A rental firm needs an indoor advertising robot: a self-driving machine that plays video on a portrait screen and carries goods on open trays through shops, restaurants and fairs. Its customers change every few days. People who have never used one load it, lean on it and push it about. Goods are taken from the rear and from both sides.

The robot has a friendly animal face with its own display. It speaks, finds its way between people and returns to its charging dock unaided. Anyone beside it must be able to stop it, and releasing the button must not set it off again. Stopped or flat, it must still roll by hand. Depot staff change the battery while it stands on its wheels, and change a drive wheel without taking the upper body down.

The maker is a small builder of service machines with welding, machining, sheet-metal work, printing and electronics assembly. Outside firms supply castings, forgings, mouldings, extrusions, springs, rubber, wood, textiles and catalogue parts.

| Need | Target or limit |
|---|---|
| Volume | 1,000 a year |
| Trays | three, 10 kg each |
| Screen | 27 inch, portrait |
| Width × length × height | at most 500 × 520 × 1,600 mm |
| Mass, empty | at most 70 kg |
| Turning on the spot | within 800 mm |
| Speed on the level | 1 m/s |
| Stop from 1 m/s, level | within 0.6 m |
| Ramp, at reduced speed | 5 degrees, up, down and parked |
| Door sill; lift gap | 5 mm; 25 mm |
| Running time | 10 hours |
| Hand leaning on a top-tray corner | 200 N down |
| Push at top-tray height, parked | 50 N without tipping |
| Drink spilt on a tray | 0.5 litre, kept in |
| Protection | IP20 |

# The design

## What the floor and the public ask

The design mass is 60 kg, or 90 kg with full trays. On a 5 degree ramp the loaded robot pulls back with 90 × 9.81 × sin 5° = 77 N. Starting at 0.5 m/s² adds 45 N and rolling resistance of 2% adds 18 N: 140 N in all. Sills jolt the structure; I take 3 g for hung parts. The hand on the tray corner sizes the tray supports. The push at tray height decides where the weight goes.

## Turning in an aisle, reaching the trays

| Choice | Alternative | Why it loses |
|---|---|---|
| Drive axle in the middle, casters at both ends | Drive axle 80 mm from the rear edge | At 500 × 520 mm the far corner swings 506 mm out, a circle of 1,010 mm; from the middle it is 720 mm |
| Hub motors | Geared motors in line with the wheels | Two of about 130 mm fill 260 of the 288 mm between the tyres, at the height where the battery begins |
| Sprung drive wheels | Rigid drive wheels | Casters on a 5 mm sill lift them off the floor |
| Upper trays cantilevered from one column | Trays on corner posts | Posts stand where hands reach in from the sides and rear |
| Moulded shells | Vacuum-formed shells | They lack the ledges, bosses and insert seats that the covers need |

The column stands 108 mm ahead of the axle, behind the screen, so the trays are open on three sides. The tray corners reach 300 mm from the turning centre: a 600 mm circle.

## Keeping the tyres pressed down

Each 165 mm hub wheel sits on a trailing arm. Its pivot is 72 mm ahead of the axle and 57 mm above the floor. The spring gives 73 N × 122/72 = 124 N at the tyre, and about 3.5 kg of wheel and arm adds 34 N: 158 N.

Forward pull F adds 57/72 × F. At a friction of 0.4 each tyre therefore reaches 158/(1 − 0.32) = 231 N and pulls 92 N, or 185 N for the pair against the 140 N needed. Force the other way unloads the tyres: the pair then holds only 96 N. That still exceeds 77 N when parked nose down, but the margin is small.

At the foot of a 5 degree ramp the axle hangs 127 × 164/291 × tan 5° = 6.3 mm above the line of the floor. The arm falls 6 mm and the front casters yield the rest. A start half on the ramp needs 77 / 2 + 45 + 18 = 102 N, and parking there nose down 77 / 2 = 38 N. A spring of 6 coils, with 19 N/mm at the tyre, would leave a tyre 158 − 6 × 19 = 44 N, and the pair would pull only 52 N and hold 27 N. The spring therefore has 11 coils and is 80 mm long when free. On the level it presses just as hard, so the casters give up no load, but it loses only 10.4 N/mm at the tyre. That leaves a tyre 158 − 6 × 10.4 = 96 N: the pair pulls 2 × 0.4 × 96 / 0.68 = 113 N, and nose down it holds 2 × 0.4 × 96 / 1.32 = 58 N. The rear casters are rigid, so the body has a firm footing; the front pair is sprung, so all four stay down.

## Torque without a gearbox

The start on the ramp needs 70 N × 0.0825 m = 5.8 N m a wheel. The motor gives 6.5 N m rated and 13 N m peak. At 695 degrees a second the wheel runs 1.0 m/s. Each hub's spring brake holds 5 N m, together 121 N against 77 N.

With half the loaded robot on one wheel, 441 N acts 29 mm outside the arm: 12.8 N m on 350 mm³ of hollow axle where it has its flats, or 37 MPa. Two 6003 bearings carry each rim.

## Weight low, lidar in the waist

The bottom plate is 12 mm steel, 30 mm above the floor. It is ballast as well as frame, and its edge is thick enough for the M4 threads that hold the shells. The battery lies flat above it.

Four 14 mm posts carry the upper body across a 34 mm slot, from which the lidar looks out. The only wide obstacle is the cable trunk, which hides about 20 degrees astern. An infrared receiver on the rear panel finds the dock there.

## A hand on the tray corner

Each upper tray rests on a 66 × 5 mm steel tongue with two ribs. The weakest section is where the ribs end, 109 mm short of the hand:

- bending: 200 N × 109 mm / 275 mm³ = 79 MPa, and 13 MPa from the goods
- torsion: 200 N × 162 mm × 5 / 2,750 mm⁴ = 59 MPa
- combined: 137 MPa, against a yield of 235 MPa

The column is 60 × 40 × 2.5 mm tube. At its 28 mm cable hole the same hand gives it 200 N × 297 mm / 3,800 mm³ = 16 MPa fore and aft; the 162 mm sideways add less than 5.

## Drinks, knocks and fingers

Each tray has a seamless lift-out liner that holds about a litre. The ears are silicone, so they bend when grabbed. The bumper has 3 mm of room to the shells and trips its switches after 2.5 mm, so it only reports a touch at creeping speed. Lidar, depth cameras and obstacle sensor must act first.

## Materials and making at 1,000 a year

| Pieces | Material | Process and what it asks |
|---|---|---|
| Bottom plate, belly sheet, bridges, towers, battery box, decks, screen brackets | S235 | Laser, bend, tap, powder coat; holes close to a bend are drilled after it |
| Column, tray arms | S235 | Saw or laser, weld; flat seats left free of weld |
| Wheel arms, axle caps | 6061-T6 | Mill; bores reached from the sides |
| Posts, pivot pins | 11SMnPb30 | Turn |
| Pivot blocks | S235 | Saw, drill, ream |
| Suspension springs | Spring steel | Coil |
| Tray floors, column covers, screen back, head plate | 5052-H32 | Laser, some bent |
| Tray rails, screen frame | 6063-T6 | Extrude, saw; one section for all rails and one for the frame |
| Base shells, bumper, box shell, head, tray corners | ABS | Injection mould; draft, mostly 3 or 2.5 mm walls |
| Ears | Silicone | Press in a mould |
| Liners | PP | Vacuum form; 45 degree sides |
| Seals, pads | Foam | Rule die |
| Sensor pane | Acrylic | Laser |
| Dock contacts | Brass on an ABS block | Laser; brass nickel plated |
| Two circuit boards | FR4 | Etch, place |

Motors, casters, dampers, battery, driver, computers, displays, sensors and switches are bought.

## Power, stopping and cables

The pack is 22.4 V and 30 Ah. It feeds the driver through a 30 A fuse, the main switch and a contactor. The stop button's first contact makes the driver halt within 1 s on the level and drop the brakes; its second opens the contactor 1.5 s later. Restart needs a command from the control board. A key switch frees the brakes from a standby battery, so a dead robot rolls.

The harness rises through the trunk, crosses the box and enters the column by a 24 mm hole. A 28 mm hole lets the screen's plugs out.

## Building up, opening sideways

1. Fit belly sheet, arms, struts, casters and posts to the bottom plate, then driver, wheels and battery box.
2. Add rear panel, top cover and bumper.
3. Add deck with its electronics, column, tray deck and box shell.
4. Fit trays from the bottom up, then head and screen.
5. Fit lidar, base shells, sensor window, battery and liners.

The battery slides out behind a door with two screws. For a wheel, the sensor window comes off with two screws and the shell with three. With the base on blocks, four cap screws and a plug free the wheel.

## Check against the brief

| Target | Verdict |
|---|---|
| 1,000 a year | Met: the tooling above suits it |
| Three trays, 10 kg each | Met: arms checked with goods and hand together; in a 3 g jolt the goods alone give 3 × 13 = 39 MPa |
| 27 inch portrait | Met |
| Size | Met: 426 × 462 × 1,430 mm |
| 70 kg | Met at the design mass of 60 kg; to be weighed |
| Turning in 800 mm | Met: 600 mm |
| 1 m/s | Met |
| Stop in 0.6 m | 0.5 m at 1 m/s², which takes 90 − 18 = 72 N of the 96 N that the tyres hold. A delay of 0.1 s uses up the other 0.1 m, so the delay has to be worked out; to be tested on smooth floors |
| 5 degree ramp | Met at a friction of 0.4: at its foot the loaded robot pulls 113 N where a start needs 102 N, and holds 58 N against 38 N nose down. Motor and brakes suffice; starting, stopping and parking at its foot, where the tyres are lightest, to be tested |
| Sill, gap | To be tested; a caster sinks 2.5 mm into a 25 mm gap |
| 10 hours | 672 Wh / 66 W = 10.2 h from a new pack, but missed once it has lost 2% with age. A larger pack or a lower draw has to be worked out; the mean draw is to be tested |
| 200 N on the corner | Arm and column met; the floor's overhang, and the decks and posts that hold the column, to be tested |
| 50 N push | Missed for lack of margin: tips at an estimated 60 N forward when empty; to be tested. That is too close: front casters 40 mm further forward must add 589 N × 40 / 1,000 = 24 N, at the price of 502 mm length and more drop in the arms; the longer base and that drop have to be worked out. Sideways the casters, 90 mm from the middle, hold 589 N × 90 / 1,000 = 53 N, and the sprung tyre 158 N × 76 / 1,000 = 12 N more, less what the body's lean takes off before the far tyre hangs free, 6 mm down; that lean has to be worked out; to be tested too |
| 0.5 litre | Met at rest on the level: about 1 litre, brim-full. Missed on the 5 degree ramp and in a stop at 1 m/s², where a liner 8 mm deep keeps only about 0.1 litre. Liners and rails must rise, and with them the screen, which clears the low front rail by 3 mm: in that stop 0.5 litre takes 19 mm of depth (19² / 2 × 9.81 × 280 mm³, the column's notch taken off), and the sloping sides ask for more. A nearly empty robot that stops nose down on the ramp tilts the drink 1.8 times as far, which takes 19 × √1.8 = 25 mm; how so deep a liner fits round the column and lifts out below the screen has to be worked out |
| IP20 | Missed: the vents are 4 and 6 mm wide, and a 1.5 mm belly sheet closes the bottom plate's 108 × 134 mm window, which a 12.5 mm ball would pass. But the ball still passes the 110 and 114 mm caster wells, beside wheels 22 mm wide, and the 15 mm between tyres and shells. Sheets must shield the electrics from wells and wheel bays; their shape, clear of swivelling casters and swinging arms, has to be worked out; to be tested |
| Face, speech, dock | Provided; docking to be tested |
| Stop button, rolling by hand | Provided; to be tested |
| Battery and wheel change | Met |

The short wheelbase is the price of the small turning circle. The robot must take sills at 0.3 m/s and ramps at 0.5 m/s, and should be pushed only with its brakes released. Loaded and nose down on the ramp, it has (96 + 18 − 77) / 90 = 0.4 m/s² to stop with, or 0.3 m from 0.5 m/s. Striking a high obstacle at full speed can still tip it. The lidar passes under shelves and table tops, so the chin camera, 1.13 m up, is a depth camera that halts the robot before them; to be tested.

The model that follows doesn't yet have the front casters further forward, the deeper liners with their higher rails and screen, a reserve of running time for an ageing pack, or the shields at wells and wheel bays. All of them hold up its release, and must be settled before tools are ordered.

design.py (build123d, millimetres) builds the pieces and their assembly, and ends with product, the parts list, where each made piece names the folder of its shop programs. Its other words: bodies: what moves as one, the first standing still; joins: how the copies of a body hold; joints: a tree, each at 0 in the pose drawn; stops: copies that meet at the end of a range; loops: pins that close a linkage; rolls: how it runs on the floor; springs: their two ends; cables: drawn only; order: each copy with the way it comes from, and how far; show: about six seconds of the product at work; along: threaded on before the wire is fixed; carries: the load of its use; yearly: how many are made in a year; spec: the ratings, loads, sizes and flows of such a product; drives: what moves each axis; tools: tool points with their payload. Part 1 of 4:

FILE: design.py
"""Indoor advertising and delivery robot: two hub wheels on sprung arms, four casters, three trays, a 27 inch screen and a cat head."""
import math
from functools import cache

from build123d import *


# ---------------------------------------------------------------- sizes
# The screen faces -y; the origin lies on the floor under the middle of the drive axle.
SIDES = (-1, 1)
UP, DOWN, FORE, AFT = (0, 0, 1), (0, 0, -1), (0, -1, 0), (0, 1, 0)
CLEAR = {2: 2.4, 3: 3.4, 4: 4.5, 5: 5.5, 6: 6.6, 8: 9, 10: 11}  # ISO 273 medium
PITCH = {2: 0.4, 3: 0.5, 4: 0.7, 5: 0.8, 6: 1, 8: 1.25, 10: 1.5}
PILOT, BOSS_D = 2.3, 6.4  # for 2.9 thread-forming screws

# Drive wheels: 6.5 inch hub servos
TYRE_D, TYRE_W, WHEEL_X = 165, 44, 166
AXLE_Z = TYRE_D / 2
RIM_D, HUB_W = 142, 42
AXLE_D, AXLE_FLATS, AXLE_BORE = 16, 14, 8
MOTOR_LEAD_D, P_CLIP_T, P_CLIP_X, P_CLIP_Y, P_CLIP_LEG = 6.5, 1.2, 92, -108, 11
# Casters: the rear pair is rigid, and the front pair is sprung so that all four stay down on an uneven floor
CASTER_X, CASTER_FRONT, CASTER_REAR, CASTER_D, CASTER_W, TRAIL = 90, -147, 144, 65, 22, 20
CASTER_H, CASTER_PLATE, CASTER_PLATE_T, CASTER_HOLES = 85, 50, 3.5, [(a * 19, b * 19) for a in SIDES for b in SIDES]
LINK_Y, LINK_H, LINK_SWING = -20, 35, (-3.2, 5.7)  # the sprung wheel falls by 2 and rises by 4
CUSHION_D, CUSHION_L, CUSHION_Y, CUSHION_Z = 16, 16, -18, 56  # its polyurethane spring, 17.3 long when free
FRONT_WELL, REAR_WELL, WELL_MOUTH = 110, 114, 80
# Suspension: each drive wheel trails on a sprung and damped arm, whose high pivot presses the tyre down the harder it pulls
PIVOT_Y, PIVOT_Z, SWING = -72, 57, (-4.8, 8.3)  # the wheel falls by 6 and rises by 10
PIVOT_W, PIVOT_L, PIVOT_H, PIVOT_HOLES, PIVOT_THREAD = 20, 34, 30, [(0, b * 11) for b in SIDES], 10
PIN_D, PIN_PLAY, END_PLAY, PIN_HEAD_D, PIN_HEAD_T, PIN_THREAD = 16, 0.05, 0.2, 22, 3, 13
SPIGOT_D, SPIGOT_L, SPIGOT_PLAY, SPIGOT_BORE_L = 12, 11, 0.03, 12.5
BUSH_D, BUSH_L, BUSH_FLANGE_D, BUSH_FLANGE_T = 18, 12, 24, 1
CARRIER_X, CARRIER_W, CARRIER_Z, CARRIER_H, CARRIER_BAY, CARRIER_FRONT, CARRIER_REAR = 121, 32, 45, 68, 40, -86, 58
CARRIER_NOSE, BELLY_Z, STEP_Z, CARRIER_STEPS, FORK_W, FORK_Y = -58, 11, 30, (-36, 30), 12, 44
CAP_T, CAP_L, CAP_GAP = 12, 38, 1
CAP_HOLES = [(a * 9, b * 13.5) for a in SIDES for b in SIDES]
DAMPER_Y, DAMPER_Z, DAMPER_L, DAMPER_D, ROD_D, DAMPER_EYE_D, DAMPER_EYE_W, DAMPER_PIN_D = 50, 66, 100, 16, 5, 14, 10, 8
DAMPER_CLOSING, ROD_L = 24, 55  # the damper can close further than the bump buffer lets it
SPRING_WIRE, SPRING_D, SPRING_COILS, SPRING_FREE, SPRING_L, SPRING_Z = 2.5, 24, 11, 80, 60, 16  # 3.6 N/mm and 73 N as fitted: 10.4 N/mm and 158 N at the tyre
SHOULDER_L, SHOULDER_THREAD, DAMPER_HOLE, CLIP_GROOVE, CLIP_T = 25, 11, 6.1, 6, 0.7  # ISO 7379 screw at the upper eye, DIN 6799 clip at the lower
TOWER_T, TOWER_X, TOWER_W, TOWER_FOOT, TOWER_L, TOWER_H, TOWER_WING = 4, 98, 41, 32, 72, 138, 9
TOWER_HOLES = [(x, b * 28) for x in (72, 86) for b in SIDES]
AXLE_WAY = (-22, 62)  # the cap's screws are reached through the bottom plate
BUFFER_X, BUFFER_D, BUFFER_H, DROP_BUFFER_Y, DROP_BUFFER_D, DROP_BUFFER_H, DROP_BUFFER_STUD = 124, 25, 50, -34, 20, 10, 6
PIVOT_X = CARRIER_X - CARRIER_W / 2 - BUSH_FLANGE_T - PIVOT_W / 2
JOURNAL_L = CARRIER_W + 2 * BUSH_FLANGE_T + END_PLAY
# Chassis
PLATE_Z, PLATE_T, PLATE_X, PLATE_REAR, PLATE_R, PLATE_WINDOW = 30, 12, 184, 201, 55, (-54, 54, -58, 76)
BELLY_T, BELLY_LAP, BELLY_HOLES = 1.5, 6, [(x, y) for x in PLATE_WINDOW[:2] for y in PLATE_WINDOW[2:]]  # the sheet over the window; its screws sit outside the round corners
PLATE_TOP = PLATE_Z + PLATE_T
WHEEL_BAY_X, WHEEL_BAY_Y = 142, 84
LUG_W, LUG_THREAD, FEELER_THREAD, RESISTOR_THREAD = 18, 11, 5, 7
BRIDGE_T, BRIDGE_Y, BRIDGE_W, BRIDGE_LEG, BRIDGE_END, BRIDGE_REACH = 5, 125, 50, 149, 177, 176
BRIDGE_TOP = CASTER_H + BRIDGE_T
BRIDGE_HOLES = [(a * 166, b * 14) for a in SIDES for b in SIDES]
DRIVER_Y, DRIVER_FLANGE, DRIVER_HOLES = -127, 4, [(a * 69, b * 18) for a in SIDES for b in SIDES]
RESISTOR_Y, RESISTOR_HOLES = -82, [(s * 39.7 / 2, -s * 21.4 / 2) for s in SIDES]  # RH-50 case
TOWER_TOP = PLATE_TOP + TOWER_H
# Battery: 7 LiFePO4 cells, 22.4 V 30 Ah, lying flat; it slides out of its box through a door in the rear panel
BATTERY_W, BATTERY_L, BATTERY_H, BATTERY_FRONT = 170, 210, 86, -15
PLUG_Z, PLUG_W, PLUG_L, PLUG_H, PLUG_DEPTH, PLUG_FLOAT, PLUG_HOLES = 120, 60, 16, 16, 9, 1, [(a * 40, 0) for a in SIDES]
CRADLE_T, CRADLE_PLAY, CRADLE_WALL, CRADLE_WALL_TOP, CRADLE_FLANGE_X, CRADLE_FLANGE_Y, CRADLE_TAB_X, CRADLE_TAB_ZS = 3, 0.5, 110, 140, 107, 42, 109, (104, 140)
CRADLE_HOLES = [(a * 99, y) for a in SIDES for y in (52, 170)]
BATTERY_Z, BATTERY_REAR, CRADLE_X = BRIDGE_TOP + CRADLE_T, BATTERY_FRONT + BATTERY_L, BATTERY_W / 2 + CRADLE_PLAY + CRADLE_T
GEAR_AT, GEAR_Z, GEAR_PITCH = {"main fuse": (-1, 84), "contactor": (-1, 116), "charge fuse": (1, 84), "diode": (1, 116)}, 134, 46  # side and y on the box's walls
PAD_W, PAD_H, PAD_T, PAD_Z = 120, 24, 8, 126  # squeezed to 6
LID_T, LID_X, LID_FRONT, LID_FLANGE_W, LID_FLANGE_Z, LID_TAB_W = 2, 118, -66, 60, 163, 56
LID_HOLES = [(a * 112, b * 20) for a in SIDES for b in SIDES]
LID_TOP = TOWER_TOP + LID_T
# Posts and lidar
POST_D, POST_X, POST_Y, TOMMY_D, TOMMY_Z = 14, 123, 138, 4, 213
POSTS = [(a * POST_X, b * POST_Y) for b in SIDES for a in SIDES]
STUD_L, STUD_RELIEF, POST_THREAD, TOMMY_RISE = 14, 3, 13, 20
LIDAR_D, LIDAR_Y, LIDAR_TOP = 70, -106, 228
LIDAR_HOLES = [(a * 20, b * 20) for a in SIDES for b in SIDES]
LIDAR_BRACKET_T, LIDAR_BRACKET_HOLES = 3, [(a * 20, 169) for a in SIDES]
# Base shell: two halves that come off to the sides and lay the chassis open
WALL, BASE_DRAFT = 3, 2
SKIRT_Z, BASE_TOP = 28, 198
BASE_X, BASE_FRONT, BASE_REAR, BASE_R, BASE_BOW = 193, -212, 200, 62, 1240
ARCH_OUT, ARCH_Y, ARCH_Z, ARCH_R, ARCH_SLOPE, ARCH_TAIL = 9, -78, 168, 66, 62, 90
SHELL_SEAM, SHELL_OPENING = 0.1, 132
COVER_T, COVER_PLAY, COVER_RIM, COVER_FRONT, COVER_REAR = 2, 0.5, 3.2, -160, 152
COVER_Z = BASE_TOP - COVER_T - COVER_PLAY  # the shells' ledge under the cover
COVER_HOLES = [(a * 76, y) for a in SIDES for y in (-50, 80)]
SKIRT_SCREW_Z, SKIRT_SCREW_YS = PLATE_Z + PLATE_T / 2, (-114, 93)
SHELL_SCREW_X, SHELL_SCREW_Z = 18, 189.5
TRUNK_W, TRUNK_L, TRUNK_R, TRUNK_Y = 84, 60, 15, 155
HARNESS_W, HARNESS_L, TRUNK_HOLES = 64, 30, [(0, TRUNK_Y + b * 21.5) for b in SIDES]
PANEL_W, PANEL_TOP, PANEL_T = 256, 182, 3  # rear panel
PANEL_HOLES, PANEL_TAB_HOLES = [(a * 36, SKIRT_SCREW_Z) for a in SIDES], [(a * 100, 112) for a in SIDES]
BATTERY_DOOR_HOLES, BATTERY_DOOR_TAB = [(a * 100, 131) for a in SIDES], 18
BLOCK_W, BLOCK_H, BLOCK_T, BLOCK_Z = 100, 44, 4, 64
BLOCK_HOLES = [(a * 44, b * 16) for a in SIDES for b in SIDES]
STRIP_L, STRIP_W, STRIP_T, STRIP_PITCH, STRIP_SCREW_X = 76, 12, 3, 20, 28
FERRULE_D, FERRULE_FLANGE_D, FERRULE_FLANGE_T, TAG_T, TAG_REACH, TAG_BARREL = 6, 9, 1, 0.8, 8, 8
SWITCH_X, SOCKET_X, SWITCH_Z, RECEIVER_X, RECEIVER_Z = -111, 111, 160, -66, 76
# Bumper
BUMPER_Z, BUMPER_TOP, BUMPER_END, BUMPER_R, BUMPER_PROUD, BUMPER_GAP = 28, 100, -126, 28, 4, 3
MOUNT_D, MOUNT_H, MOUNTS = 15, 30, [(s * x, y) for s in SIDES for x, y in ((35, -202), (180, -162))]  # two rows, so that a high hit doesn't roll it
FEELER_BEARINGS, FEELER_RISE, FEELER_PITCH, FEELER_T = (15, 90), 10, 9.5, 6.5  # a bump switch ahead and one aside in each corner, level with the mounts' middle
ROLLER_D, ROLLER_W, ROLLER_X, ROLLER_REACH = 4.8, 3.6, 7, 17
# Sensor window
WINDOW_W, WINDOW_Z, WINDOW_R, WINDOW_TAPER, WINDOW_BACK = 298, 111, 28, 6, -194
PANE_W, PANE_Z, PANE_TOP, PANE_R, PANE_Y, PANE_T = 264, 143, 191, 16, -202, 2
NICHE_W, NICHE_Z, NICHE_TOP = 150, 118, 139
EYE_W, EYE_H, EYE_Z = 80, 14, 129
WINDOW_SCREW_X, WINDOW_SCREW_Z = 140, 187
RANGER_W, RANGER_H, RANGER_Z, RANGER_SCREW_X, EYE_SCREW_X, SENSOR_FLANGE = 170, 22, 168, 100, 54, 3
ACCENT_H, ACCENT_END, ACCENT_SWEEP = 7, -130, 65
# Box
BOX_X, BOX_Y, BOX_R, BOX_Z, BOX_TOP, BOX_DRAFT = 196, 212, 60, 232, 389, 1  # the walls lean for the mould
DECK_Z, DECK_T, SHELF_T, SHELF_FRONT = 234, 4, 3, -160
DECK_TOP, SHELF_TOP = DECK_Z + DECK_T, BOX_TOP - WALL
SHELF_Z = SHELF_TOP - SHELF_T
LOW_TRAY_HOLES = [(a * 160, y) for a in SIDES for y in (-120, 150)]
TRAY_PAD_D, TRAY_PAD_HOLE = 9, 4.5  # the screws of tray and hatch pass the box shell with room for its shrinkage
HATCH_X, HATCH_FRONT, HATCH_REAR, HATCH_LAP, HATCH_PLAY, HATCH_LUG = 166, -68, 122, 6, 0.3, 14  # the way to the electronics under the low liner
HATCH_SCREW_XS, HATCH_SEAL_W, HATCH_SEAL_T = (-110, 0, 110), 7, 4  # its foam seal is squeezed to 3
HATCH_HOLES = [(x, y) for x in HATCH_SCREW_XS for y in (HATCH_FRONT + HATCH_LUG / 2, HATCH_REAR - HATCH_LUG / 2)]
GUTTER_XS, GUTTER_Y, GUTTER_DEPTH = (120, 136), 186, 3  # two drains under the rear rail
DAM, SPRUE_AT, SEAL_W, SEAL_L, SEAL_T = 2, (64, -86), 72, 50, 8  # the column's foam seal is squeezed to 6
DOOR_W, DOOR_TOP, DOOR_Y, DOOR_T, DOOR_TAB_W, DOOR_TAB_X = 230, 366, 206, 2, 18, 104  # service cover
DOOR_SCREW_ZS = (252, 358)
DOOR_HOLES = [(s * DOOR_TAB_X, z) for z in DOOR_SCREW_ZS for s in SIDES]
RELEASE_AT, RELEASE_L = (-70, 280), 36  # key switch that frees the brakes
# Electronics in the box
BOARD_T, STANDOFF = 1.6, 8
COMPUTER_AT, COMPUTER_HOLES = (-108, 47), [(a * 50, b * 70) for a in SIDES for b in SIDES]
ROUTER_AT, ROUTER_HOLES = (-110, -60), [(a * 50, 0) for a in SIDES]
STANDBY_AT, STANDBY_H, STANDBY_HOLES = (82, 168), 60, [(a * 36, 0) for a in SIDES]
POWER_AT, POWER_W, POWER_L = (105, 72), 120, 80
CONTROL_AT, CONTROL_W, CONTROL_L = (115, -22), 100, 84
BOARD_EDGE = 5
# Keyed sockets on the two boards: x, y of the middle, and the number of pins; on the control board the series too, so that no plug but a key's fits a second socket
POWER_SOCKETS = {"battery": (-42, 28, 2), "screen": (48, 23, 2), "computer": (48, -2, 2), "head": (48, -20, 2), "router": (48, 10, 2), "control": (-42, -31, 2)}
CONTROL_SOCKETS = {"power": (-33, 35, 2, "XH"), "computer": (-42, 12, 3, "XH"), "stop": (-42, -5, 4, "XH"), "contactor": (-18, 35, 5, "XH"), "driver": (3, 35, 6, "XH"), "battery": (18, 35, 2, "PH"),
                   "right key": (-22, -35, 3, "PH"), "left key": (-4, -35, 3, "PH"), "bumper": (42, -6, 4, "PH"), "ranger": (31, 35, 5, "PH"), "dock": (42, 12, 6, "PH"), "release": (24, -35, 7, "PH")}
ANTENNA_Y, ANTENNA_Z = (-90, 20), 330
# Column
COLUMN_Y, SEAM_Y, NECK_W, NECK_Z = -108, -118, 88, 1035
TUBE_W, TUBE_D, TUBE_T, TUBE_R, TUBE_TOP = 60, 40, 2.5, 5, 1215
TUBE_FRONT, TUBE_REAR = COLUMN_Y - TUBE_D / 2, COLUMN_Y + TUBE_D / 2
FOOT_W, FOOT_FRONT, FOOT_REAR, FOOT_T = 106, -150, -30, 6
FOOT_HOLES = [(a * 44, y) for a in SIDES for y in (-138, -42)]
GUSSET_L, GUSSET_H, GUSSET_T, GUSSET_X = 50, 70, 4, 22
TUBE_Z = DECK_TOP + FOOT_T
COLLAR_W, COLLAR_L, COLLAR_T = 104, 60, 6
COLLAR_HOLES = [(a * 42, COLUMN_Y + b * 18) for a in SIDES for b in SIDES]
RIVET_NUT_D, RIVET_NUT_HEAD, RIVET_NUT_L, RIVET_NUT_NECK, RIVET_NUT_X = 7, 8, 10, 4, 19  # M5 as set
INLET_D, INLET_Z, OUTLET_D, OUTLET_Z, SCREEN_INLET_D, LEAD_D = 24, 290, 28, 758, 28, 14  # cable holes that pass the RJ45, HDMI, LVDS and JST PH plugs
SLEEVE_T = 1.5
HEAD_HOLES = [(a * 16, z) for a in SIDES for z in (1165, 1200)]
# Trays
RAIL_H, RAIL_T, RAIL_LEG, LEG_T = 20, 5, 19, 3
FLOOR_T, RAIL_SCREW = 3, 13
LINER_T, LINER_H, LINER_R, LINER_DRAFT = 1, 9, 3, 45  # the sloping rim wipes clean and clears the tips of the rails' screws
TRAY_X, TRAY_REAR, TRAY_R = 212, 239, 50
MID_Z, MID_FRONT, TOP_Z, TOP_FRONT = 673, -141, 974, -115
NOTCH_X, CORNER_T, CORNER_SCREWS = NECK_W / 2 + 1, 7, (20, 70)
KEY_L, KEY_H, KEY_Y, KEY_DEPTH = 28, 15, 62, 3
ARM_W, ARM_T, ARM_ROOT, ARM_TIP, ARM_RIB_END, ARM_END = 66, 5, 34, 13, 68, 145
RIB_T, RIB_RUN_OUT = 3, 12
ARM_PLATE_W, ARM_PLATE_H, ARM_PLATE_T = 74, 62, 5
ARM_PLATE_HOLES = [(a * RIVET_NUT_X, z) for a in SIDES for z in (-18, -48)]  # from the floor's underside
ARM_CABLE_Z = -16
ARM_HOLES = [(a * 18, y) for a in SIDES for y in (-55, 35, 125)]
ARM_PLATE_Y = TUBE_REAR + SLEEVE_T
# Advertising screen
SCREEN_W, SCREEN_H, SCREEN_T, SCREEN_R, SCREEN_LEAN, SCREEN_Y, SCREEN_Z = 378, 643, 28, 5, 5, -219, 413
FRAME_T, GLASS_T, TAPE_GAP, TAPE_T = 3.5, 2, 1, 1.5
LEDGE, BACK_LEDGE, BACK_T, FRAME_SCREW = 10, 15, 2, 9.5
VESA_X, VESA_VS = 100, (150, 450)  # VESA 200 x 300, M4
LCD_T, LCD_HOLES = 15, [(a * 150, v) for a in SIDES for v in (60, SCREEN_H - 60)]
SCALER_AT, SCALER_HOLES, SCALER_H = (102, 350), [(a * 50, b * 28) for a in SIDES for b in SIDES], 14  # on the screen's back, beside the column
HOOD_T, HOOD_W, HOOD_L, HOOD_H, HOOD_TAB = 1.5, 116, 74, 24, 15  # its cover
HOOD_HOLES = [(0, b * (HOOD_L / 2 + HOOD_TAB - 6)) for b in SIDES]
BRACKET_T, BRACKET_W, BRACKET_LEG = 2.5, 224, 32
# Head: x across, v up from the middle of the face, d forward from the seam
HEAD_WALL, HEAD_Z, HEAD_BACK, HEAD_BACK_R, NECK_FRONT = 2.5, 1264, 33, 12, 13.5
FACE_W, FACE_H, FACE_N, FACE_D, FACE_LEAN, FACE_RIM, LENS_T = 277, 233, 2.7, 44, 10, 4, 2
# Seam of head and neck from the crown down: x, v, and the bearing of the place on the face's rim that it runs to
HEAD_ROWS = [(0, 127, 0), (48, 124, 21), (90, 116, 38), (125, 98, 52), (147, 63, 67), (155, 11, 86), (151, -36, 104), (135, -73, 119),
             (107, -104, 135), (73, -127, 149), (53, -159, 159), (45, -196, 166), (44, -232, 171), (42, -265, 174), (28, -291, 177), (0, -300, 180)]
CHIN_W, CHIN_H, CHIN_N, THROAT = 310, 258, 2.3, 15
SLOT_W, SLOT_H, SLOT_V = 82, 14, -134
EAR_ROWS = [(126, 80), (124, 112), (119, 143), (110, 161), (98, 166), (83, 160), (65, 143), (49, 123), (38, 105)]
EAR_T = 8
EAR_SCREW, TONGUE_W, SPACER_D, SPACER_L = (86, 96), 22, 5, 7  # the spacer lets the screw squeeze the ear by 1 and no more
STOP_D, STOP_BACK = 26, 12
DISPLAY_W, DISPLAY_H, DISPLAY_T = 229, 149, 5  # 10.1 inch
LENS_TAPE_T, LENS_PLAY = 0.5, 0.7
LENS_SEAT = LENS_T + LENS_TAPE_T
HEAD_PLATE_T = 3
HEAD_PLATE_D = SEAM_Y - TUBE_FRONT
PLATE_BOSSES = [(a * 126, b * 36) for a in SIDES for b in SIDES]
SHELL_BOSSES = [(a * x, v) for a in SIDES for x, v in ((40, 98), (135, 0), (75, -88))]
SPEAKER_X, SPEAKER_D, SPEAKER_PITCH, SPEAKER_BOSS = 88, 50, 62, 9
TABLET_V, TABLET_HOLES = 20, [(a * 46, b * 32) for a in SIDES for b in SIDES]
CAMERA_L, CAMERA_SCREW_X = 22, 32


def sin(a): return math.sin(math.radians(a))
def cos(a): return math.cos(math.radians(a))
def tan(a): return math.tan(math.radians(a))


HEAD = Plane((0, SEAM_Y, HEAD_Z), (1, 0, 0), FORE)
FACE = Plane((0, 0, FACE_D), (1, 0, 0), (0, sin(FACE_LEAN), cos(FACE_LEAN)))  # within HEAD
SCREEN = Plane((0, SCREEN_Y, SCREEN_Z), (1, 0, 0), (0, -cos(SCREEN_LEAN), sin(SCREEN_LEAN)))
ON_BASE, UNDER = (Align.CENTER, Align.CENTER, Align.MIN), (Align.CENTER, Align.CENTER, Align.MAX)


# ---------------------------------------------------------------- sketches and features
def outline(*corners):
    """A face through corners (x, y) or (x, y, radius)."""
    if sum(a[0] * b[1] - a[1] * b[0] for a, b in zip(corners, corners[1:] + corners[:1])) < 0:
        corners = corners[::-1]
    spots, turns, edges = [Vector(*c[:2]) for c in corners], [], []
    for k, (c, p) in enumerate(zip(corners, spots)):
        a, b = (spots[k - 1] - p).normalized(), (spots[(k + 1) % len(spots)] - p).normalized()
        r, half = c[2] if len(c) > 2 else 0, a.get_angle(b) / 2
        turns.append([p + a * (r / tan(half)), p + (a + b).normalized() * (r / sin(half) - r), p + b * (r / tan(half))] if r else [p])
    for turn, after in zip(turns, turns[1:] + turns[:1]):
        if len(turn) > 1:
            edges.append(Edge.make_three_point_arc(*turn))
        if (turn[-1] - after[0]).length > 1e-6:
            edges.append(Edge.make_line(turn[-1], after[0]))
    return Face(Wire(edges))


def mirrored(*half):
    """A face that is symmetric about x = 0, from the corners of its right half."""
    return outline(*half, *[(-c[0], *c[1:]) for c in reversed(half)])


def panel(x0, x1, y0, y1, r=0):
    return outline((x0, y0, r), (x1, y0, r), (x1, y1, r), (x0, y1, r))


def pad(w, h, r=0, at=(0, 0)):
    return panel(at[0] - w / 2, at[0] + w / 2, at[1] - h / 2, at[1] + h / 2, r)


def folded(line, t, r):
    """The section of sheet t thick along a middle line, bent to the inside radius r."""
    spots, sides = [Vector(*p) for p in line], ([], [])
    ways = [(b - a).normalized() for a, b in zip(spots, spots[1:])]
    for p, a, b in zip(spots, ways[:1] + ways, ways + ways[-1:]):
        turn, out = a.cross(b).Z, Vector(-a.Y - b.Y, a.X + b.X) / (1 + a.dot(b))
        for side, s in zip(sides, SIDES):
            q = p + out * (s * t / 2)
            side.append((q.X, q.Y, 0 if abs(turn) < 1e-9 else r if turn * s > 0 else r + t))
    return outline(*sides[0], *reversed(sides[1]))


def level(z): return Plane.XY.offset(z)
def across(y): return Plane.XZ.offset(-y)  # x and z, looking from the front
def along(x): return Plane.YZ.offset(x)  # y and z


def prism(face, way):
    return Solid.extrude(face, way)


def blend(*faces):
    return Solid.make_loft([f.outer_wire() for f in faces], ruled=True)


def tapered(face, height, draft):
    """A prism from face along its normal that narrows by draft."""
    return Solid.extrude_taper(face, face.normal_at() * height, draft)


def cone(at, way, d0, d1, length):
    plane = Plane(at, z_dir=way)
    return Solid.make_cylinder(d0 / 2, length, plane) if d0 == d1 else Solid.make_cone(d0 / 2, d1 / 2, length, plane)


def moved(spots, x, y):
    return [(p[0] + x, p[1] + y) for p in spots]


def facing(spots, way):
    """Places whose z points along way."""
    return [Location(Plane(p, z_dir=way)) for p in spots]


def at_z(spots, z, shift=(0, 0)):
    return [(x + shift[0], y + shift[1], z) for x, y in spots]


def drill(spots, way, d, depth, sink=0):
    """Holes that run along way from spots; sink is the diameter of a 90 degree countersink."""
    back = Vector(way) * -0.01
    add([cone(Vector(p) + back, way, d, d, depth + 0.02) for p in spots], mode=Mode.SUBTRACT)
    if sink:
        add([cone(Vector(p) + back, way, sink + 0.02, 1, (sink - 0.98) / 2) for p in spots], mode=Mode.SUBTRACT)


def sink(d):
    return round(2.24 * d + 0.1, 1)  # ISO 10642


def block(x0, x1, y0, y1, z0, z1):
    return Solid.make_box(x1 - x0, y1 - y0, z1 - z0, Plane((x0, y0, z0)))


def tapped(d, depth):
    """A blind thread as (r, depth) from its mouth to the point of the tap drill."""
    core = round(d - PITCH[d] + 0.01, 1) / 2
    return [(d / 2, 0), (d / 2, depth), (core, depth), (core, depth + 2 * PITCH[d]), (0, depth + 2 * PITCH[d] + core * tan(31))]


def turned(*corners):
    """A solid about z from corners (r, z) or (r, z, radius)."""
    return Solid.revolve(Plane.XZ * outline(*corners), 360, Axis.Z)


# ---------------------------------------------------------------- base shell, bumper and sensor window
def flare(z):
    return (BASE_TOP - z) * tan(BASE_DRAFT)


CORNER_X = BASE_X - BASE_R
CORNER_Y = BASE_FRONT + BASE_BOW - math.sqrt((BASE_BOW - BASE_R) ** 2 - CORNER_X ** 2)


def base_plan(out):
    """The base seen from above, out beyond its top edge: a bowed front and four round corners."""
    r, turn, rear = BASE_R + out, math.degrees(math.asin(CORNER_X / (BASE_BOW - BASE_R))), BASE_REAR - BASE_R
    def on(s, y, a): return s * (CORNER_X + r * sin(a)), y - r * cos(a)
    arcs = [(on(-1, CORNER_Y, turn), (0, BASE_FRONT - out), on(1, CORNER_Y, turn)), [on(1, CORNER_Y, a) for a in (turn, 45, 90)], [on(1, rear, a) for a in (90, 135, 180)],
            [on(-1, rear, a) for a in (180, 135, 90)], [on(-1, CORNER_Y, a) for a in (90, 45, turn)]]
    edges = []
    for arc, after in zip(arcs, arcs[1:] + arcs[:1]):
        edges += [Edge.make_three_point_arc(*arc)] + ([Edge.make_line(arc[2], after[0])] if arc[2] != after[0] else [])
    return Face(Wire(edges))


def base_body(out, z0, z1):
    return tapered(level(z0) * base_plan(out + flare(z0)), z1 - z0, BASE_DRAFT)


def wheel_arches(inset, z0):
    """The swelling over both wheels: a sloped shoulder in front and on top, which runs out in the rear corners."""
    out = flare(z0) - inset
    x = BASE_X + ARCH_OUT + out
    plan = mirrored((x, -150), (x, BASE_REAR + out - 2, ARCH_TAIL + out))
    def arch(s, x):
        less = (x - BASE_X - flare(ARCH_Z)) * tan(ARCH_SLOPE) + inset / cos(ARCH_SLOPE)
        return along(s * x) * outline((ARCH_Y - 14 + less, -10), (300, -10), (300, ARCH_Z - less), (ARCH_Y + less, ARCH_Z - less, ARCH_R - less * 0.8))
    brow = ARCH_Z - (ARCH_OUT - inset) * tan(ARCH_SLOPE) - inset / cos(ARCH_SLOPE) + 1
    swell = tapered(level(z0) * plan, brow - z0, BASE_DRAFT)
    swell = swell.fuse(tapered(swell.faces().sort_by(Axis.Z)[-1], 30, 90 - ARCH_SLOPE))
    return [swell & blend(arch(s, BASE_X - 45), arch(s, BASE_X + 20 - inset)) for s in SIDES]


def window_shape(out, top=BASE_TOP + 12):
    """The sensor window seen from the front, out beyond its edge."""
    x, slope = WINDOW_W / 2 + out, WINDOW_TAPER / (BASE_TOP - WINDOW_Z)
    return mirrored((x + (top - BASE_TOP) * slope, top), (x - WINDOW_TAPER - out * slope, WINDOW_Z - out, WINDOW_R + out))


def window_pocket(out):
    """The recess that takes the bezel; its back leans with the base."""
    def back(z): return WINDOW_BACK + out - flare(z)
    wedge = prism(along(-200) * outline((-260, 90), (back(90), 90), (back(220), 220), (-260, 220)), (400, 0, 0))
    return prism(across(-260) * window_shape(out + 0.3), (0, 90, 0)) & wedge


def bumper_shape(out, z0):
    """The bumper seen from the side, as a solid across the robot."""
    end, top = BUMPER_END + out, BUMPER_TOP + out
    return prism(along(-230) * outline((-260, z0), (end + (top - z0) * tan(1), z0), (end, top, BUMPER_R + out), (-260, top)), (460, 0, 0))


def trunk_plan(inset):
    return pad(TRUNK_W - 2 * inset + 1, TRUNK_L - 2 * inset + 1, TRUNK_R - inset, (0, TRUNK_Y))


@cache
def base_bodies():
    """The outside of both shells together, their room, and what is cut from above and from below."""
    rebate = ((base_plan(-COVER_RIM) + [accent_shape(s, 0.3) for s in SIDES]) - panel(-230, 230, COVER_REAR + 0.3, 230)).faces()[0]
    outer = base_body(0, SKIRT_Z, BASE_TOP).fuse(*wheel_arches(0, SKIRT_Z))
    outer = outer.cut(prism(level(COVER_Z) * rebate, (0, 0, 10)), window_pocket(0))
    room = base_body(-WALL, SKIRT_Z - 2, BASE_TOP - WALL).fuse(*wheel_arches(WALL, SKIRT_Z - 2))
    room = room.cut(block(-230, 230, -260, COVER_REAR + WALL, COVER_Z - WALL, 210), window_pocket(WALL))
    x, y = TRUNK_W / 2 - 6, POST_Y + POST_D / 2 + 2
    opening = mirrored((SHELL_OPENING, -190), (SHELL_OPENING, y, 2), (x, y, 2), (x, TRUNK_Y + TRUNK_L / 2 - 8, 8))
    above = [tapered(level(COVER_Z - WALL - 1) * opening, 8, -1), prism(across(-205) * mirrored((SHELL_OPENING + 0.5, 210), (SHELL_OPENING - 8, WINDOW_Z + 3, 20)), (0, 37, 0))]
    below = [bumper_shape(BUMPER_GAP, SKIRT_Z - 4), prism(across(PLATE_REAR - 11) * mirrored((PANEL_W / 2 + 3, SKIRT_Z - 4), (PANEL_W / 2 + 1, PANEL_TOP + 1, 11)), (0, 30, 0))]
    return outer, room, above, below


def shell_half(side):
    """One side of the seam, which is drafted where it crosses the shell: under the window and over the rear panel."""
    seam_line = [(SHELL_SEAM, 20), (SHELL_SEAM, BUMPER_TOP), (SHELL_SEAM + 0.2, WINDOW_Z + 4), (SHELL_SEAM + 0.2, PANEL_TOP), (SHELL_SEAM + 0.4, BASE_TOP + 1), (230, BASE_TOP + 1), (230, 20)]
    return prism(across(-260) * outline(*[(side * x, z) for x, z in seam_line]), (0, 520, 0))


def skirt_screws(inset=0):
    """Where the four low screws meet the shell, and the way out of it."""
    return [((s * (BASE_X + out + flare(SKIRT_SCREW_Z) - inset * cos(BASE_DRAFT)), y, SKIRT_SCREW_Z - inset * sin(BASE_DRAFT)), (s * cos(BASE_DRAFT), 0, sin(BASE_DRAFT)))
            for s in SIDES for y, out in zip(SKIRT_SCREW_YS, (0, ARCH_OUT))]


WINDOW_OUT = Vector(0, -cos(BASE_DRAFT), sin(BASE_DRAFT))
WINDOW_SCREWS = [Vector(s * WINDOW_SCREW_X, WINDOW_BACK - flare(WINDOW_SCREW_Z), WINDOW_SCREW_Z) for s in SIDES]
SHELL_OUT = Vector(0, cos(BASE_DRAFT), sin(BASE_DRAFT))
SHELL_SCREWS = [Vector(s * SHELL_SCREW_X, BASE_REAR + flare(SHELL_SCREW_Z), SHELL_SCREW_Z) for s in SIDES]
INSERT_D = 4  # heat-set M3 insert


def shell_holes(side):
    """Mouth, way and size of the holes that are drilled in one shell."""
    holes = [*[(Vector(at), -Vector(out), CLEAR[4]) for at, out in skirt_screws()], *[(at, -WINDOW_OUT, INSERT_D) for at in WINDOW_SCREWS], *[(at, -SHELL_OUT, CLEAR[3]) for at in SHELL_SCREWS]]
    return [h for h in holes if h[0].X * side > 0]


def base_shell(side):
    outer, room, above, below = base_bodies()
    with BuildPart() as shell:
        add(outer & shell_half(side))
        add(room, mode=Mode.SUBTRACT)
        add(above + below, mode=Mode.SUBTRACT)
        for at, way, d in shell_holes(side):
            drill([at], way, d, WALL + 0.2)
    return shell.part


def make_right_base_shell(): return base_shell(-1)
def make_left_base_shell(): return base_shell(1)


def trunk_bodies():
    """The trunk's outside, its room, and its openings from above."""
    foot = BASE_TOP + COVER_PLAY
    outer = tapered(level(foot) * trunk_plan(0), DECK_Z - foot, 1)
    room = tapered(level(foot - 1) * trunk_plan(WALL), DECK_Z - WALL - foot + 1, 1).cut(*[cone((x, y, DECK_Z - 1), DOWN, BOSS_D + 0.2, BOSS_D - 0.2, 10) for x, y in TRUNK_HOLES])
    holes = [prism(level(DECK_Z - WALL - 1) * pad(HARNESS_W + 2, HARNESS_L + 2, 11, (0, TRUNK_Y)), (0, 0, WALL + 2)), *[cone((x, y, DECK_Z + 1), DOWN, PILOT + 0.15, PILOT - 0.15, 13) for x, y in TRUNK_HOLES]]
    return outer, room, holes


def make_cable_trunk():
    """It hangs from the deck and covers the harness in the lidar's slot."""
    outer, room, holes = trunk_bodies()
    with BuildPart() as trunk:
        add(outer)
        add(room, mode=Mode.SUBTRACT)
        add(holes, mode=Mode.SUBTRACT)
    return trunk.part


@cache
def bumper_bodies():
    """The bumper's outside, its room, and what is cut from above."""
    floor = PLATE_TOP + MOUNT_H
    ends = bumper_shape(0, BUMPER_Z - 4).fuse(block(-230, 230, -260, BUMPER_END - BUMPER_R - 1, BUMPER_TOP - 5, BUMPER_TOP + 5))
    outer = base_body(BUMPER_PROUD, BUMPER_Z, BUMPER_TOP) & ends
    room = base_body(BUMPER_PROUD - WALL, BUMPER_Z - 2, BUMPER_TOP - WALL).cut(*[cone((x, y, floor), UP, MOUNT_D, MOUNT_D + 1.2, 34) for x, y in MOUNTS])
    cups = [cone((x, y, floor + 2.5), UP, MOUNT_D - 5, MOUNT_D - 3.8, 34).fuse(cone((x, y, floor - 1), UP, CLEAR[4], CLEAR[4], 5)) for x, y in MOUNTS]
    lip = mirrored((140, -187, 20), (168, -172, 10), (168, 230))
    return outer, room, [*cups, prism(level(BUMPER_TOP - WALL - 1) * lip, (0, 0, 8))]


def make_bumper():
    outer, room, holes = bumper_bodies()
    with BuildPart() as bumper:
        add(outer)
        add(room, mode=Mode.SUBTRACT)
        add(holes, mode=Mode.SUBTRACT)
    return bumper.part


def accent_shape(side, out=0):
    """The corner strip seen from above."""
    end = (side * (CORNER_X + 90 * cos(ACCENT_SWEEP)), CORNER_Y - 90 * sin(ACCENT_SWEEP) - 2 * out)
    sector = outline((side * (CORNER_X - out), ACCENT_END + out), (side * (CORNER_X - out), CORNER_Y), end, (side * 230, end[1]), (side * 230, ACCENT_END + out))
    return ((base_plan(2.4 + out) - base_plan(-COVER_RIM - out)) & sector).faces()[0]


def accent_body(side):
    return tapered(level(BASE_TOP + 0.5 - ACCENT_H) * accent_shape(side), ACCENT_H, 1)


def make_left_accent():
    with BuildPart() as accent:
        add(accent_body(1))
        add(base_body(0, COVER_Z - 10, COVER_Z), mode=Mode.SUBTRACT)
        fillet([e for e in accent.faces().sort_by(Axis.Z)[-1].edges() if e.length > 8], 1.2)
    return accent.part


def make_right_accent():
    with BuildPart() as accent:
        add(make_left_accent())
        mirror(about=Plane.YZ, mode=Mode.REPLACE)
    return accent.part


def make_top_cover():
    """It stands on the battery's lid, flush inside the shells' white rim, and stays when they come off."""
    x = WINDOW_W / 2 + 0.3
    with BuildPart() as cover:
        with BuildSketch():
            add(base_plan(-COVER_RIM - 0.3))
            add([panel(-230, 230, COVER_REAR, 230), trunk_plan(WALL + 1)], mode=Mode.SUBTRACT)
            add(mirrored((x - 8, COVER_FRONT + 0.5), (x, WINDOW_BACK + 1), (x + 12, WINDOW_BACK + 1), (x + 12, -230)), mode=Mode.SUBTRACT)
        extrude(amount=COVER_T)
        drill([(0, LIDAR_Y, 0)], UP, LIDAR_D + 2, COVER_T)
        drill(at_z(POSTS, 0), UP, POST_D + 1, COVER_T)
        drill(at_z(COVER_HOLES, COVER_T), DOWN, CLEAR[3], COVER_T, sink(3))
    return cover.part


# The bezel's own frame lies on the back of its recess: x across, y up from the floor, z out.
BEZEL = Plane((0, WINDOW_BACK - flare(0), 0), (1, 0, 0), WINDOW_OUT)
PANE_SEAT, BEZEL_WALL = WINDOW_BACK - PANE_Y, 2.5


def pane_shape(out):
    return mirrored((PANE_W / 2 + out, PANE_TOP + out, 3 + out), (PANE_W / 2 - 4 + out, PANE_Z - out, PANE_R + out))


def niche_shape(out):
    return mirrored((NICHE_W / 2 + out, NICHE_TOP + 10), (NICHE_W / 2 - 4 + out, NICHE_Z - out, 10 + out))


@cache
def bezel_bodies():
    """The bezel's outside, its room, its top flange with the sensors' bosses, and its openings."""
    def face(inset): return BEZEL.to_local_coords(base_body(-inset, 90, 220))
    def recess(out): return [tapered(level(PANE_SEAT - out) * shape(out), 20, -1) for shape in (pane_shape, niche_shape)]
    top = BASE_TOP / cos(BASE_DRAFT)
    outer = (tapered(window_shape(0, top), 24, 1) & face(0)).cut(*recess(0))
    room = (tapered(level(-1) * window_shape(-BEZEL_WALL + 0.5, top - BEZEL_WALL + 0.3), 24, 1) & face(BEZEL_WALL)).cut(*recess(BEZEL_WALL))
    sensors = [(s * x, z) for s in SIDES for x, z in ((RANGER_SCREW_X, RANGER_Z), (EYE_SCREW_X, EYE_Z))]
    bosses = [cone((x, z, -2), UP, BOSS_D, BOSS_D + 0.2, PANE_SEAT + 0.5).cut(cone((x, z, -3), UP, PILOT, PILOT, PANE_SEAT + 1.5)) for x, z in sensors]
    screws = [BEZEL.to_local_coords(p) for p in WINDOW_SCREWS]
    room = room.cut(*[cone((p.X, p.Y, 0), UP, 8.6, 8.9, 12) for p in screws])
    holes = [prism(level(PANE_SEAT - 4) * shape, (0, 0, 6)) for shape in (pad(RANGER_W, RANGER_H, 4, (0, RANGER_Z)), pad(EYE_W, EYE_H, 4, (0, EYE_Z)))]
    holes += [Pos(p.X, p.Y) * turned((0, -1), (1.7, -1), (1.7, BEZEL_WALL), (3.1, BEZEL_WALL), (3.3, 14), (0, 14)) for p in screws]
    reach = COVER_FRONT - WINDOW_BACK - 0.3
    flange = blend(panel(-WINDOW_W / 2 + 0.3, WINDOW_W / 2 - 0.3, top - BEZEL_WALL + 0.4, top), level(-reach) * panel(-WINDOW_W / 2 + 8, WINDOW_W / 2 - 8, top - 0.9, top + 0.9))
    return outer, room, [flange, *bosses], holes


def make_sensor_bezel():
    outer, room, behind, holes = bezel_bodies()
    with BuildPart() as bezel:
        add(outer)
        add(room, mode=Mode.SUBTRACT)
        add(behind)
        add(holes, mode=Mode.SUBTRACT)
    return bezel.part


def make_sensor_pane():
    with BuildPart() as pane:
        extrude(pane_shape(-0.4), PANE_T)
    return pane.part


# ---------------------------------------------------------------- head
def oval(w, h, n, bearing):
    """A point of a superellipse, at a bearing from its top."""
    r = (abs(2 * sin(bearing) / w) ** n + abs(2 * cos(bearing) / h) ** n) ** (-1 / n)
    return Vector(r * sin(bearing), r * cos(bearing))


def ring(half):
    """A smooth closed wire that is symmetric about x = 0, through the points of its right half from top to bottom."""
    ways = [Vector(half[1].X, 0, 0), Vector(-half[-2].X, 0, 0)]
    right = Edge.make_spline(half, ways, parameters=list(range(len(half))), scale=False)
    left = Edge.make_spline([Vector(-p.X, p.Y, p.Z) for p in reversed(half)], ways[::-1], parameters=list(range(len(half))), scale=False)
    return Wire([right, left])


def seam(inset=0, d=0):
    spots = [Vector(x, v, d) for x, v, _ in HEAD_ROWS]
    beside = [Vector(-spots[1].X, spots[1].Y, d), *spots, Vector(-spots[-2].X, spots[-2].Y, d)]
    ways = [(b - a).normalized() for a, b in zip(beside, beside[2:])]
    return [p + Vector(w.Y, -w.X) * inset for p, w in zip(spots, ways)]


def lens_shape(out):
    face = Face(ring([oval(FACE_W + 2 * out, FACE_H + 2 * out, FACE_N, a) for a in range(0, 181, 10)]))
    return face if face.normal_at().Z > 0 else -face


def fair(points, count):
    """Points on the cubic B-spline of a control polygon, closer together at its ends."""
    spans, out = len(points) - 3, []
    knots = [0, 0, 0, *range(spans + 1), spans, spans, spans]
    for t in (spans * (k / (count - 1) - 0.11 * sin(360 * k / (count - 1))) for k in range(count)):
        span = min(int(t), spans - 1)
        near = points[span:span + 4]
        for step in (1, 2, 3):
            near = [a + (b - a) * ((t - knots[i]) / (knots[i + 4 - step] - knots[i])) for i, (a, b) in enumerate(zip(near, near[1:]), span + step)]
        out += near
    return out


def head_front_body(wall, sunk, past):
    """From the seam forward: the cheeks run to the face's rim, the neck is flat and sweeps up into the chin."""
    lines, face = [], FACE.offset(-sunk)
    def depth(p): return face.origin.Z - (p.Y - face.origin.Y) * tan(FACE_LEAN)
    for (x, v, bearing), edge, shoulder in zip(HEAD_ROWS, seam(wall), seam(wall + 1)):
        rim = oval(FACE_W + 2 * (FACE_RIM - wall), FACE_H + 2 * (FACE_RIM - wall), FACE_N, bearing)
        rim = Vector(rim.X, rim.Y * cos(FACE_LEAN))
        jaw = oval(CHIN_W - 2 * wall, CHIN_H - 2 * wall, CHIN_N, bearing) if bearing > 130 else edge
        neck = min((edge - jaw).length / 30, 1)
        shoulder = edge + (shoulder - edge) * neck * (9 - wall)
        reach = (shoulder - jaw).length
        plan = [edge + (shoulder - edge) * f for f in (0, 0.03, 0.1, 1)]
        plan += [jaw + (shoulder - jaw) * (share / math.hypot(1, share * reach / most)) for share, most in ((0.85, 110), (0.68, 60), (0.5, 34), (0.33, 18), (0.16, 8))] + [jaw] * 3
        flat, full = NECK_FRONT - wall, depth(rim)
        throat = [flat + (full * 0.76 - flat) * math.exp(-(p - jaw).length / THROAT) for p in plan[:-2]]
        throat[:2] = past, throat[1] * 0.4
        cheek = [past, *(full * f for f in (0.08, 0.2, 0.3, 0.38, 0.46, 0.54, 0.62, 0.7, 0.82))]
        plan = [p + (rim - jaw) * f for p, f in zip(plan, (0, 0.02, 0.04, 0.06, 0.08, 0.1, 0.12, 0.14, 0.17, 0.22, 0.42, 1))]
        ds = [a + (b - a) * neck for a, b in zip(cheek, throat)] + [depth(plan[-2]) - 0.7, depth(plan[-1])]
        lines.append(fair([Vector(p.X, p.Y, d) for p, d in zip(plan, ds)], 34))
    return Solid.make_loft([ring(list(half)) for half in zip(*lines)])


def head_rear_body(wall):
    """From the seam backward: a drafted band, a round edge and a flat back."""
    r, deep = HEAD_BACK_R - wall, HEAD_BACK - HEAD_BACK_R
    rows = [(wall + d * tan(2), d) for d in (0, deep / 4, deep / 2, deep * 3 / 4)]
    rows += [(wall + deep * tan(2) + r * (1 - cos(a)), deep + r * sin(a)) for a in range(0, 91, 15)]
    return Solid.make_loft([ring(seam(inset, -d)) for inset, d in rows])


def seam_prism(inset, d0, d1):
    return prism(Face(ring(seam(inset, d0))), (0, 0, d1 - d0))


def below_neck():
    v = NECK_Z - HEAD_Z
    return prism(along(-80) * outline((v + 40 * tan(1), -40), (v, 0), (v + 40 * tan(1), 40), (-340, 40), (-340, -40)), (160, 0, 0))


def ear_gaps():
    x, v = EAR_SCREW
    return [block(s * x - TONGUE_W / 2 - 0.3, s * x + TONGUE_W / 2 + 0.3, v + 8, v + 40, -EAR_T - 0.2, 0) for s in SIDES]


@cache
def head_front_bodies():
    """The front shell's outside, its room, its lip, and its openings from the front."""
    outer = head_front_body(0, 0, -1) & block(-170, 170, -320, 140, 0, 80)
    room = head_front_body(HEAD_WALL, LENS_SEAT + HEAD_WALL - 0.2, -3) & block(-170, 170, NECK_Z - HEAD_Z - 4, 140, -5, 80)
    lip = seam_prism(1.2, -2, 0).cut(seam_prism(HEAD_WALL - 0.2, -3, 1), block(-170, 170, -320, -116, -3, 1), *ear_gaps())
    bosses = [(*p, 0) for p in SHELL_BOSSES] + [(s * EAR_SCREW[0], EAR_SCREW[1], 0) for s in SIDES] + [(*p, HEAD_PLATE_D + HEAD_PLATE_T) for p in PLATE_BOSSES]
    def floor(v): return FACE_D - v * tan(FACE_LEAN) - LENS_SEAT - 1
    room = room.cut(*[cone((x, v, d), UP, BOSS_D + 0.6, BOSS_D + 0.6 + (floor(v) - d) * tan(1.2), floor(v) - d).cut(cone((x, v, d - 1), UP, PILOT + 0.15, PILOT - 0.15, 14)) for x, v, d in bosses])
    seat = FACE.offset(-LENS_SEAT) * Pos(0, (LENS_SEAT - LENS_T / 2) * tan(FACE_LEAN)) * lens_shape(LENS_PLAY)  # the pocket runs along the pull, and is centred on the glass
    holes = [prism(seat, (0, 0, 8)), prism(FACE.offset(-7) * pad(DISPLAY_W + 2, DISPLAY_H + 4, 2, (0, -0.8)), (0, 0, 10)),
             tapered(level(NECK_FRONT + 4) * pad(SLOT_W, SLOT_H, SLOT_H / 2 - 0.5, (0, SLOT_V)), 50, -0.6)]
    holes += [cone((x, v, d + 12), UP, 3.6, 4.6, floor(v) - d - 8) for x, v, d in bosses]
    return outer, room, lip, holes


def make_head_front():
    outer, room, lip, holes = head_front_bodies()
    with BuildPart() as shell:
        add(outer)
        add(room, mode=Mode.SUBTRACT)
        add([*holes, below_neck()], mode=Mode.SUBTRACT)
        add(lip)
    return shell.part

SPEAKER_SCREWS = [(s * SPEAKER_X, b * SPEAKER_PITCH / 2) for s in SIDES for b in SIDES]
SPEAKER_SEAT = -HEAD_BACK + HEAD_WALL + SPEAKER_BOSS
STOP = Plane((0, HEAD_ROWS[0][1] - STOP_BACK * tan(2), -STOP_BACK), (1, 0, 0), (0, cos(2), -sin(2)))  # within HEAD


@cache
def head_rear_bodies():
    """The rear shell's outside, its room, its rebate, and its openings from behind."""
    outer, room = head_rear_body(0), head_rear_body(HEAD_WALL)
    back = -HEAD_BACK + 1
    room = room.cut(*[cone((x, v, back), UP, 12, 11, -back) for x, v in SHELL_BOSSES],
                    *[cone((x, v, back), UP, BOSS_D + 0.3, BOSS_D, SPEAKER_SEAT - back).cut(cone((x, v, back + 1), UP, PILOT, PILOT, 12)) for x, v in SPEAKER_SCREWS])
    rebate = seam_prism(1.1, -2.3, 1).cut(seam_prism(6, -4, 2))
    holes = [cone((x, v, -HEAD_WALL), DOWN, 6.4, 7.4, HEAD_BACK).fuse(cone((x, v, 1), DOWN, 3.2, 3.2, 5)) for x, v in SHELL_BOSSES]
    holes += [prism(level(-HEAD_BACK - 1) * pad(2 * math.sqrt(22 ** 2 - v * v), 2.4, 1.1, (s * SPEAKER_X, v)), (0, 0, HEAD_WALL + 2)) for s in SIDES for v in range(-18, 19, 6)]
    return outer, room, [rebate, *ear_gaps()], holes


def make_head_rear():
    outer, room, rebates, holes = head_rear_bodies()
    with BuildPart() as shell:
        add(outer)
        add(room, mode=Mode.SUBTRACT)
        for cut in rebates:
            add(cut, mode=Mode.SUBTRACT)
        add([*holes, below_neck()], mode=Mode.SUBTRACT)
        drill([STOP.origin], -STOP.z_dir, 16, HEAD_WALL + 0.5)  # 16 mm panel hole of the stop button
    return shell.part


def make_ear():
    x, v = EAR_SCREW
    with BuildPart() as ear:
        with BuildSketch():
            with BuildLine():
                Spline(*EAR_ROWS)
                Line(EAR_ROWS[-1], EAR_ROWS[0])
            make_face()
        extrude(amount=EAR_T / 2, both=True)
        fillet(ear.edges().filter_by(GeomType.BSPLINE), 3)
        add(seam_prism(-0.2, -EAR_T, EAR_T), mode=Mode.SUBTRACT)
        extrude(outline((x - TONGUE_W / 2, v - 9, 6), (x + TONGUE_W / 2, v - 9, 6), (x + TONGUE_W / 2, v + 28), (x - TONGUE_W / 2, v + 28)), EAR_T / 2, both=True)
        drill([(x, v, EAR_T / 2)], DOWN, SPACER_D, EAR_T)
    return ear.part


def make_face_lens():
    """The face display's own cover glass."""
    with BuildPart() as lens:
        extrude(lens_shape(0), LENS_T)
    return lens.part


def make_lens_tape():
    """It holds the cover glass, and yields as the shell grows and shrinks under it."""
    with BuildPart() as tape:
        with BuildSketch():
            add(lens_shape(-0.5))
            add(pad(DISPLAY_W + 3, DISPLAY_H + 4, 3), mode=Mode.SUBTRACT)
        extrude(amount=LENS_TAPE_T)
    return tape.part


def make_head_plate():
    """It joins the head to the column and carries its computer and camera"""
    with BuildPart() as plate:
        with BuildSketch():
            add(mirrored((42, -139, 4), (42, -74, 10), (100, -45, 10), (133, -45, 5), (133, -27, 5), (114, -20, 6), (114, 20, 6), (133, 27, 5), (133, 45, 5), (100, 45, 10), (56, 62, 10)))
            add([pad(40, 50, 8, (s * 80, 0)) for s in SIDES] + [pad(60, 44, 8, (0, TABLET_V)), pad(56, 20, 8, (0, -35))], mode=Mode.SUBTRACT)
        extrude(amount=HEAD_PLATE_T)
        drill(at_z(PLATE_BOSSES, 0), UP, CLEAR[3], HEAD_PLATE_T)
        drill(at_z(HEAD_HOLES, 0, (0, -HEAD_Z)), UP, RIVET_NUT_D, HEAD_PLATE_T, RIVET_NUT_HEAD)
        drill(at_z(TABLET_HOLES, 0, (0, TABLET_V)), UP, 4.2, HEAD_PLATE_T)
        drill([(s * CAMERA_SCREW_X, SLOT_V, 0) for s in SIDES], UP, CLEAR[2], HEAD_PLATE_T)
    return plate.part


# ---------------------------------------------------------------- chassis
def make_bottom_plate():
    """Thick, to keep the weight low. The casters go through it from below, the drive wheels from the sides, and its nose stops the bumper."""
    nose = SKIRT_SCREW_YS[0] + LUG_W / 2
    with BuildPart() as plate:
        with BuildSketch():
            add(base_plan(flare(PLATE_TOP) - WALL))
            add(panel(-230, 230, nose, 230), mode=Mode.SUBTRACT)
            add(mirrored((PLATE_X, nose), (PLATE_X, PLATE_REAR, PLATE_R)))
            add(pad(2 * (BASE_X + ARCH_OUT + flare(PLATE_TOP) - WALL), LUG_W, 2, (0, SKIRT_SCREW_YS[1])))  # lugs for the base shells
            add([pad(100, 2 * WHEEL_BAY_Y, 8, (s * (WHEEL_BAY_X + 50), 0)) for s in SIDES], mode=Mode.SUBTRACT)
            add([panel(s * (TOWER_X + TOWER_T), s * 200, *AXLE_WAY, 4) for s in SIDES], mode=Mode.SUBTRACT)
            add([panel(*PLATE_WINDOW, 20), *[pad(WELL_MOUTH, REAR_WELL / 2, 0, (s * CASTER_X, PLATE_REAR)) for s in SIDES]], mode=Mode.SUBTRACT)
        extrude(amount=PLATE_T)
        for s in SIDES:
            drill([(s * CASTER_X, CASTER_FRONT, 0)], UP, FRONT_WELL, PLATE_T)
            drill([(s * CASTER_X, CASTER_REAR, 0)], UP, REAR_WELL, PLATE_T)
            drill([*at_z(BRIDGE_HOLES, 0, (0, s * BRIDGE_Y)), (s * CARRIER_X, DROP_BUFFER_Y, 0)], UP, 6, PLATE_T)
            drill([(s * x, y, 0) for x, y in TOWER_HOLES], UP, CLEAR[4], PLATE_T)
            drill(at_z(PIVOT_HOLES, 0, (s * PIVOT_X, PIVOT_Y)), UP, CLEAR[6], PLATE_T, sink(6))  # the screws' cones locate the pivot block
        drill(at_z(MOUNTS, 0), UP, CLEAR[4], PLATE_T)
        for at, way, d, depth in plate_threads():
            add(Location(Plane(at, z_dir=way)) * turned((0, 0), *tapped(d, depth)), mode=Mode.SUBTRACT)
    return plate.part


def plate_threads():
    """The bottom plate's blind threads: mouth, way, size and depth."""
    return [*[((x, y, z - PLATE_Z), -Vector(out), 4, LUG_THREAD) for (x, y, z), out in skirt_screws(WALL)], *[((x, PLATE_REAR, z - PLATE_Z), FORE, 4, LUG_THREAD) for x, z in PANEL_HOLES],
            *[((x, y, PLATE_T), DOWN, 2, FEELER_THREAD) for x, y in FEELER_HOLES], *[(at, DOWN, 3, RESISTOR_THREAD) for at in at_z(RESISTOR_HOLES, PLATE_T, (0, RESISTOR_Y)) + at_z(BELLY_HOLES, PLATE_T)]]


def make_belly_sheet():
    """It closes the bottom plate's window from above."""
    x0, x1, y0, y1 = PLATE_WINDOW
    with BuildPart() as sheet:
        extrude(panel(x0 - BELLY_LAP, x1 + BELLY_LAP, y0 - BELLY_LAP, y1 + BELLY_LAP, 4), BELLY_T)
        drill(at_z(BELLY_HOLES, 0), UP, CLEAR[3], BELLY_T)
    return sheet.part


def feeler(side, bearing):
    """A bump switch's place: its roller touches the bumper at a bearing from ahead, round the middle of the corner."""
    z = PLATE_TOP + FEELER_RISE + FEELER_T / 2
    wall = BASE_R + BUMPER_PROUD - WALL + flare(z + ROLLER_W / 2)
    return Pos(side * CORNER_X, CORNER_Y, z) * Rot(0, 0, side * bearing) * Rot(0, 90 + side * 90, 0) * Pos(-ROLLER_X, ROLLER_REACH - wall)


FEELERS = [feeler(s, bearing) for s in SIDES for bearing in FEELER_BEARINGS]
FEELER_HOLES = [tuple((place * Pos(b * FEELER_PITCH / 2, 0)).position)[:2] for place in FEELERS for b in SIDES]
GEAR = {kind: Plane((s * CRADLE_X, y, GEAR_Z), UP, (s, 0, 0)) for kind, (s, y) in GEAR_AT.items()}
GEAR_HOLES = [(b * GEAR_PITCH / 2, 0) for b in SIDES]
P_CLIP_HOLES = [(s * (P_CLIP_X - P_CLIP_LEG), P_CLIP_Y) for s in SIDES]
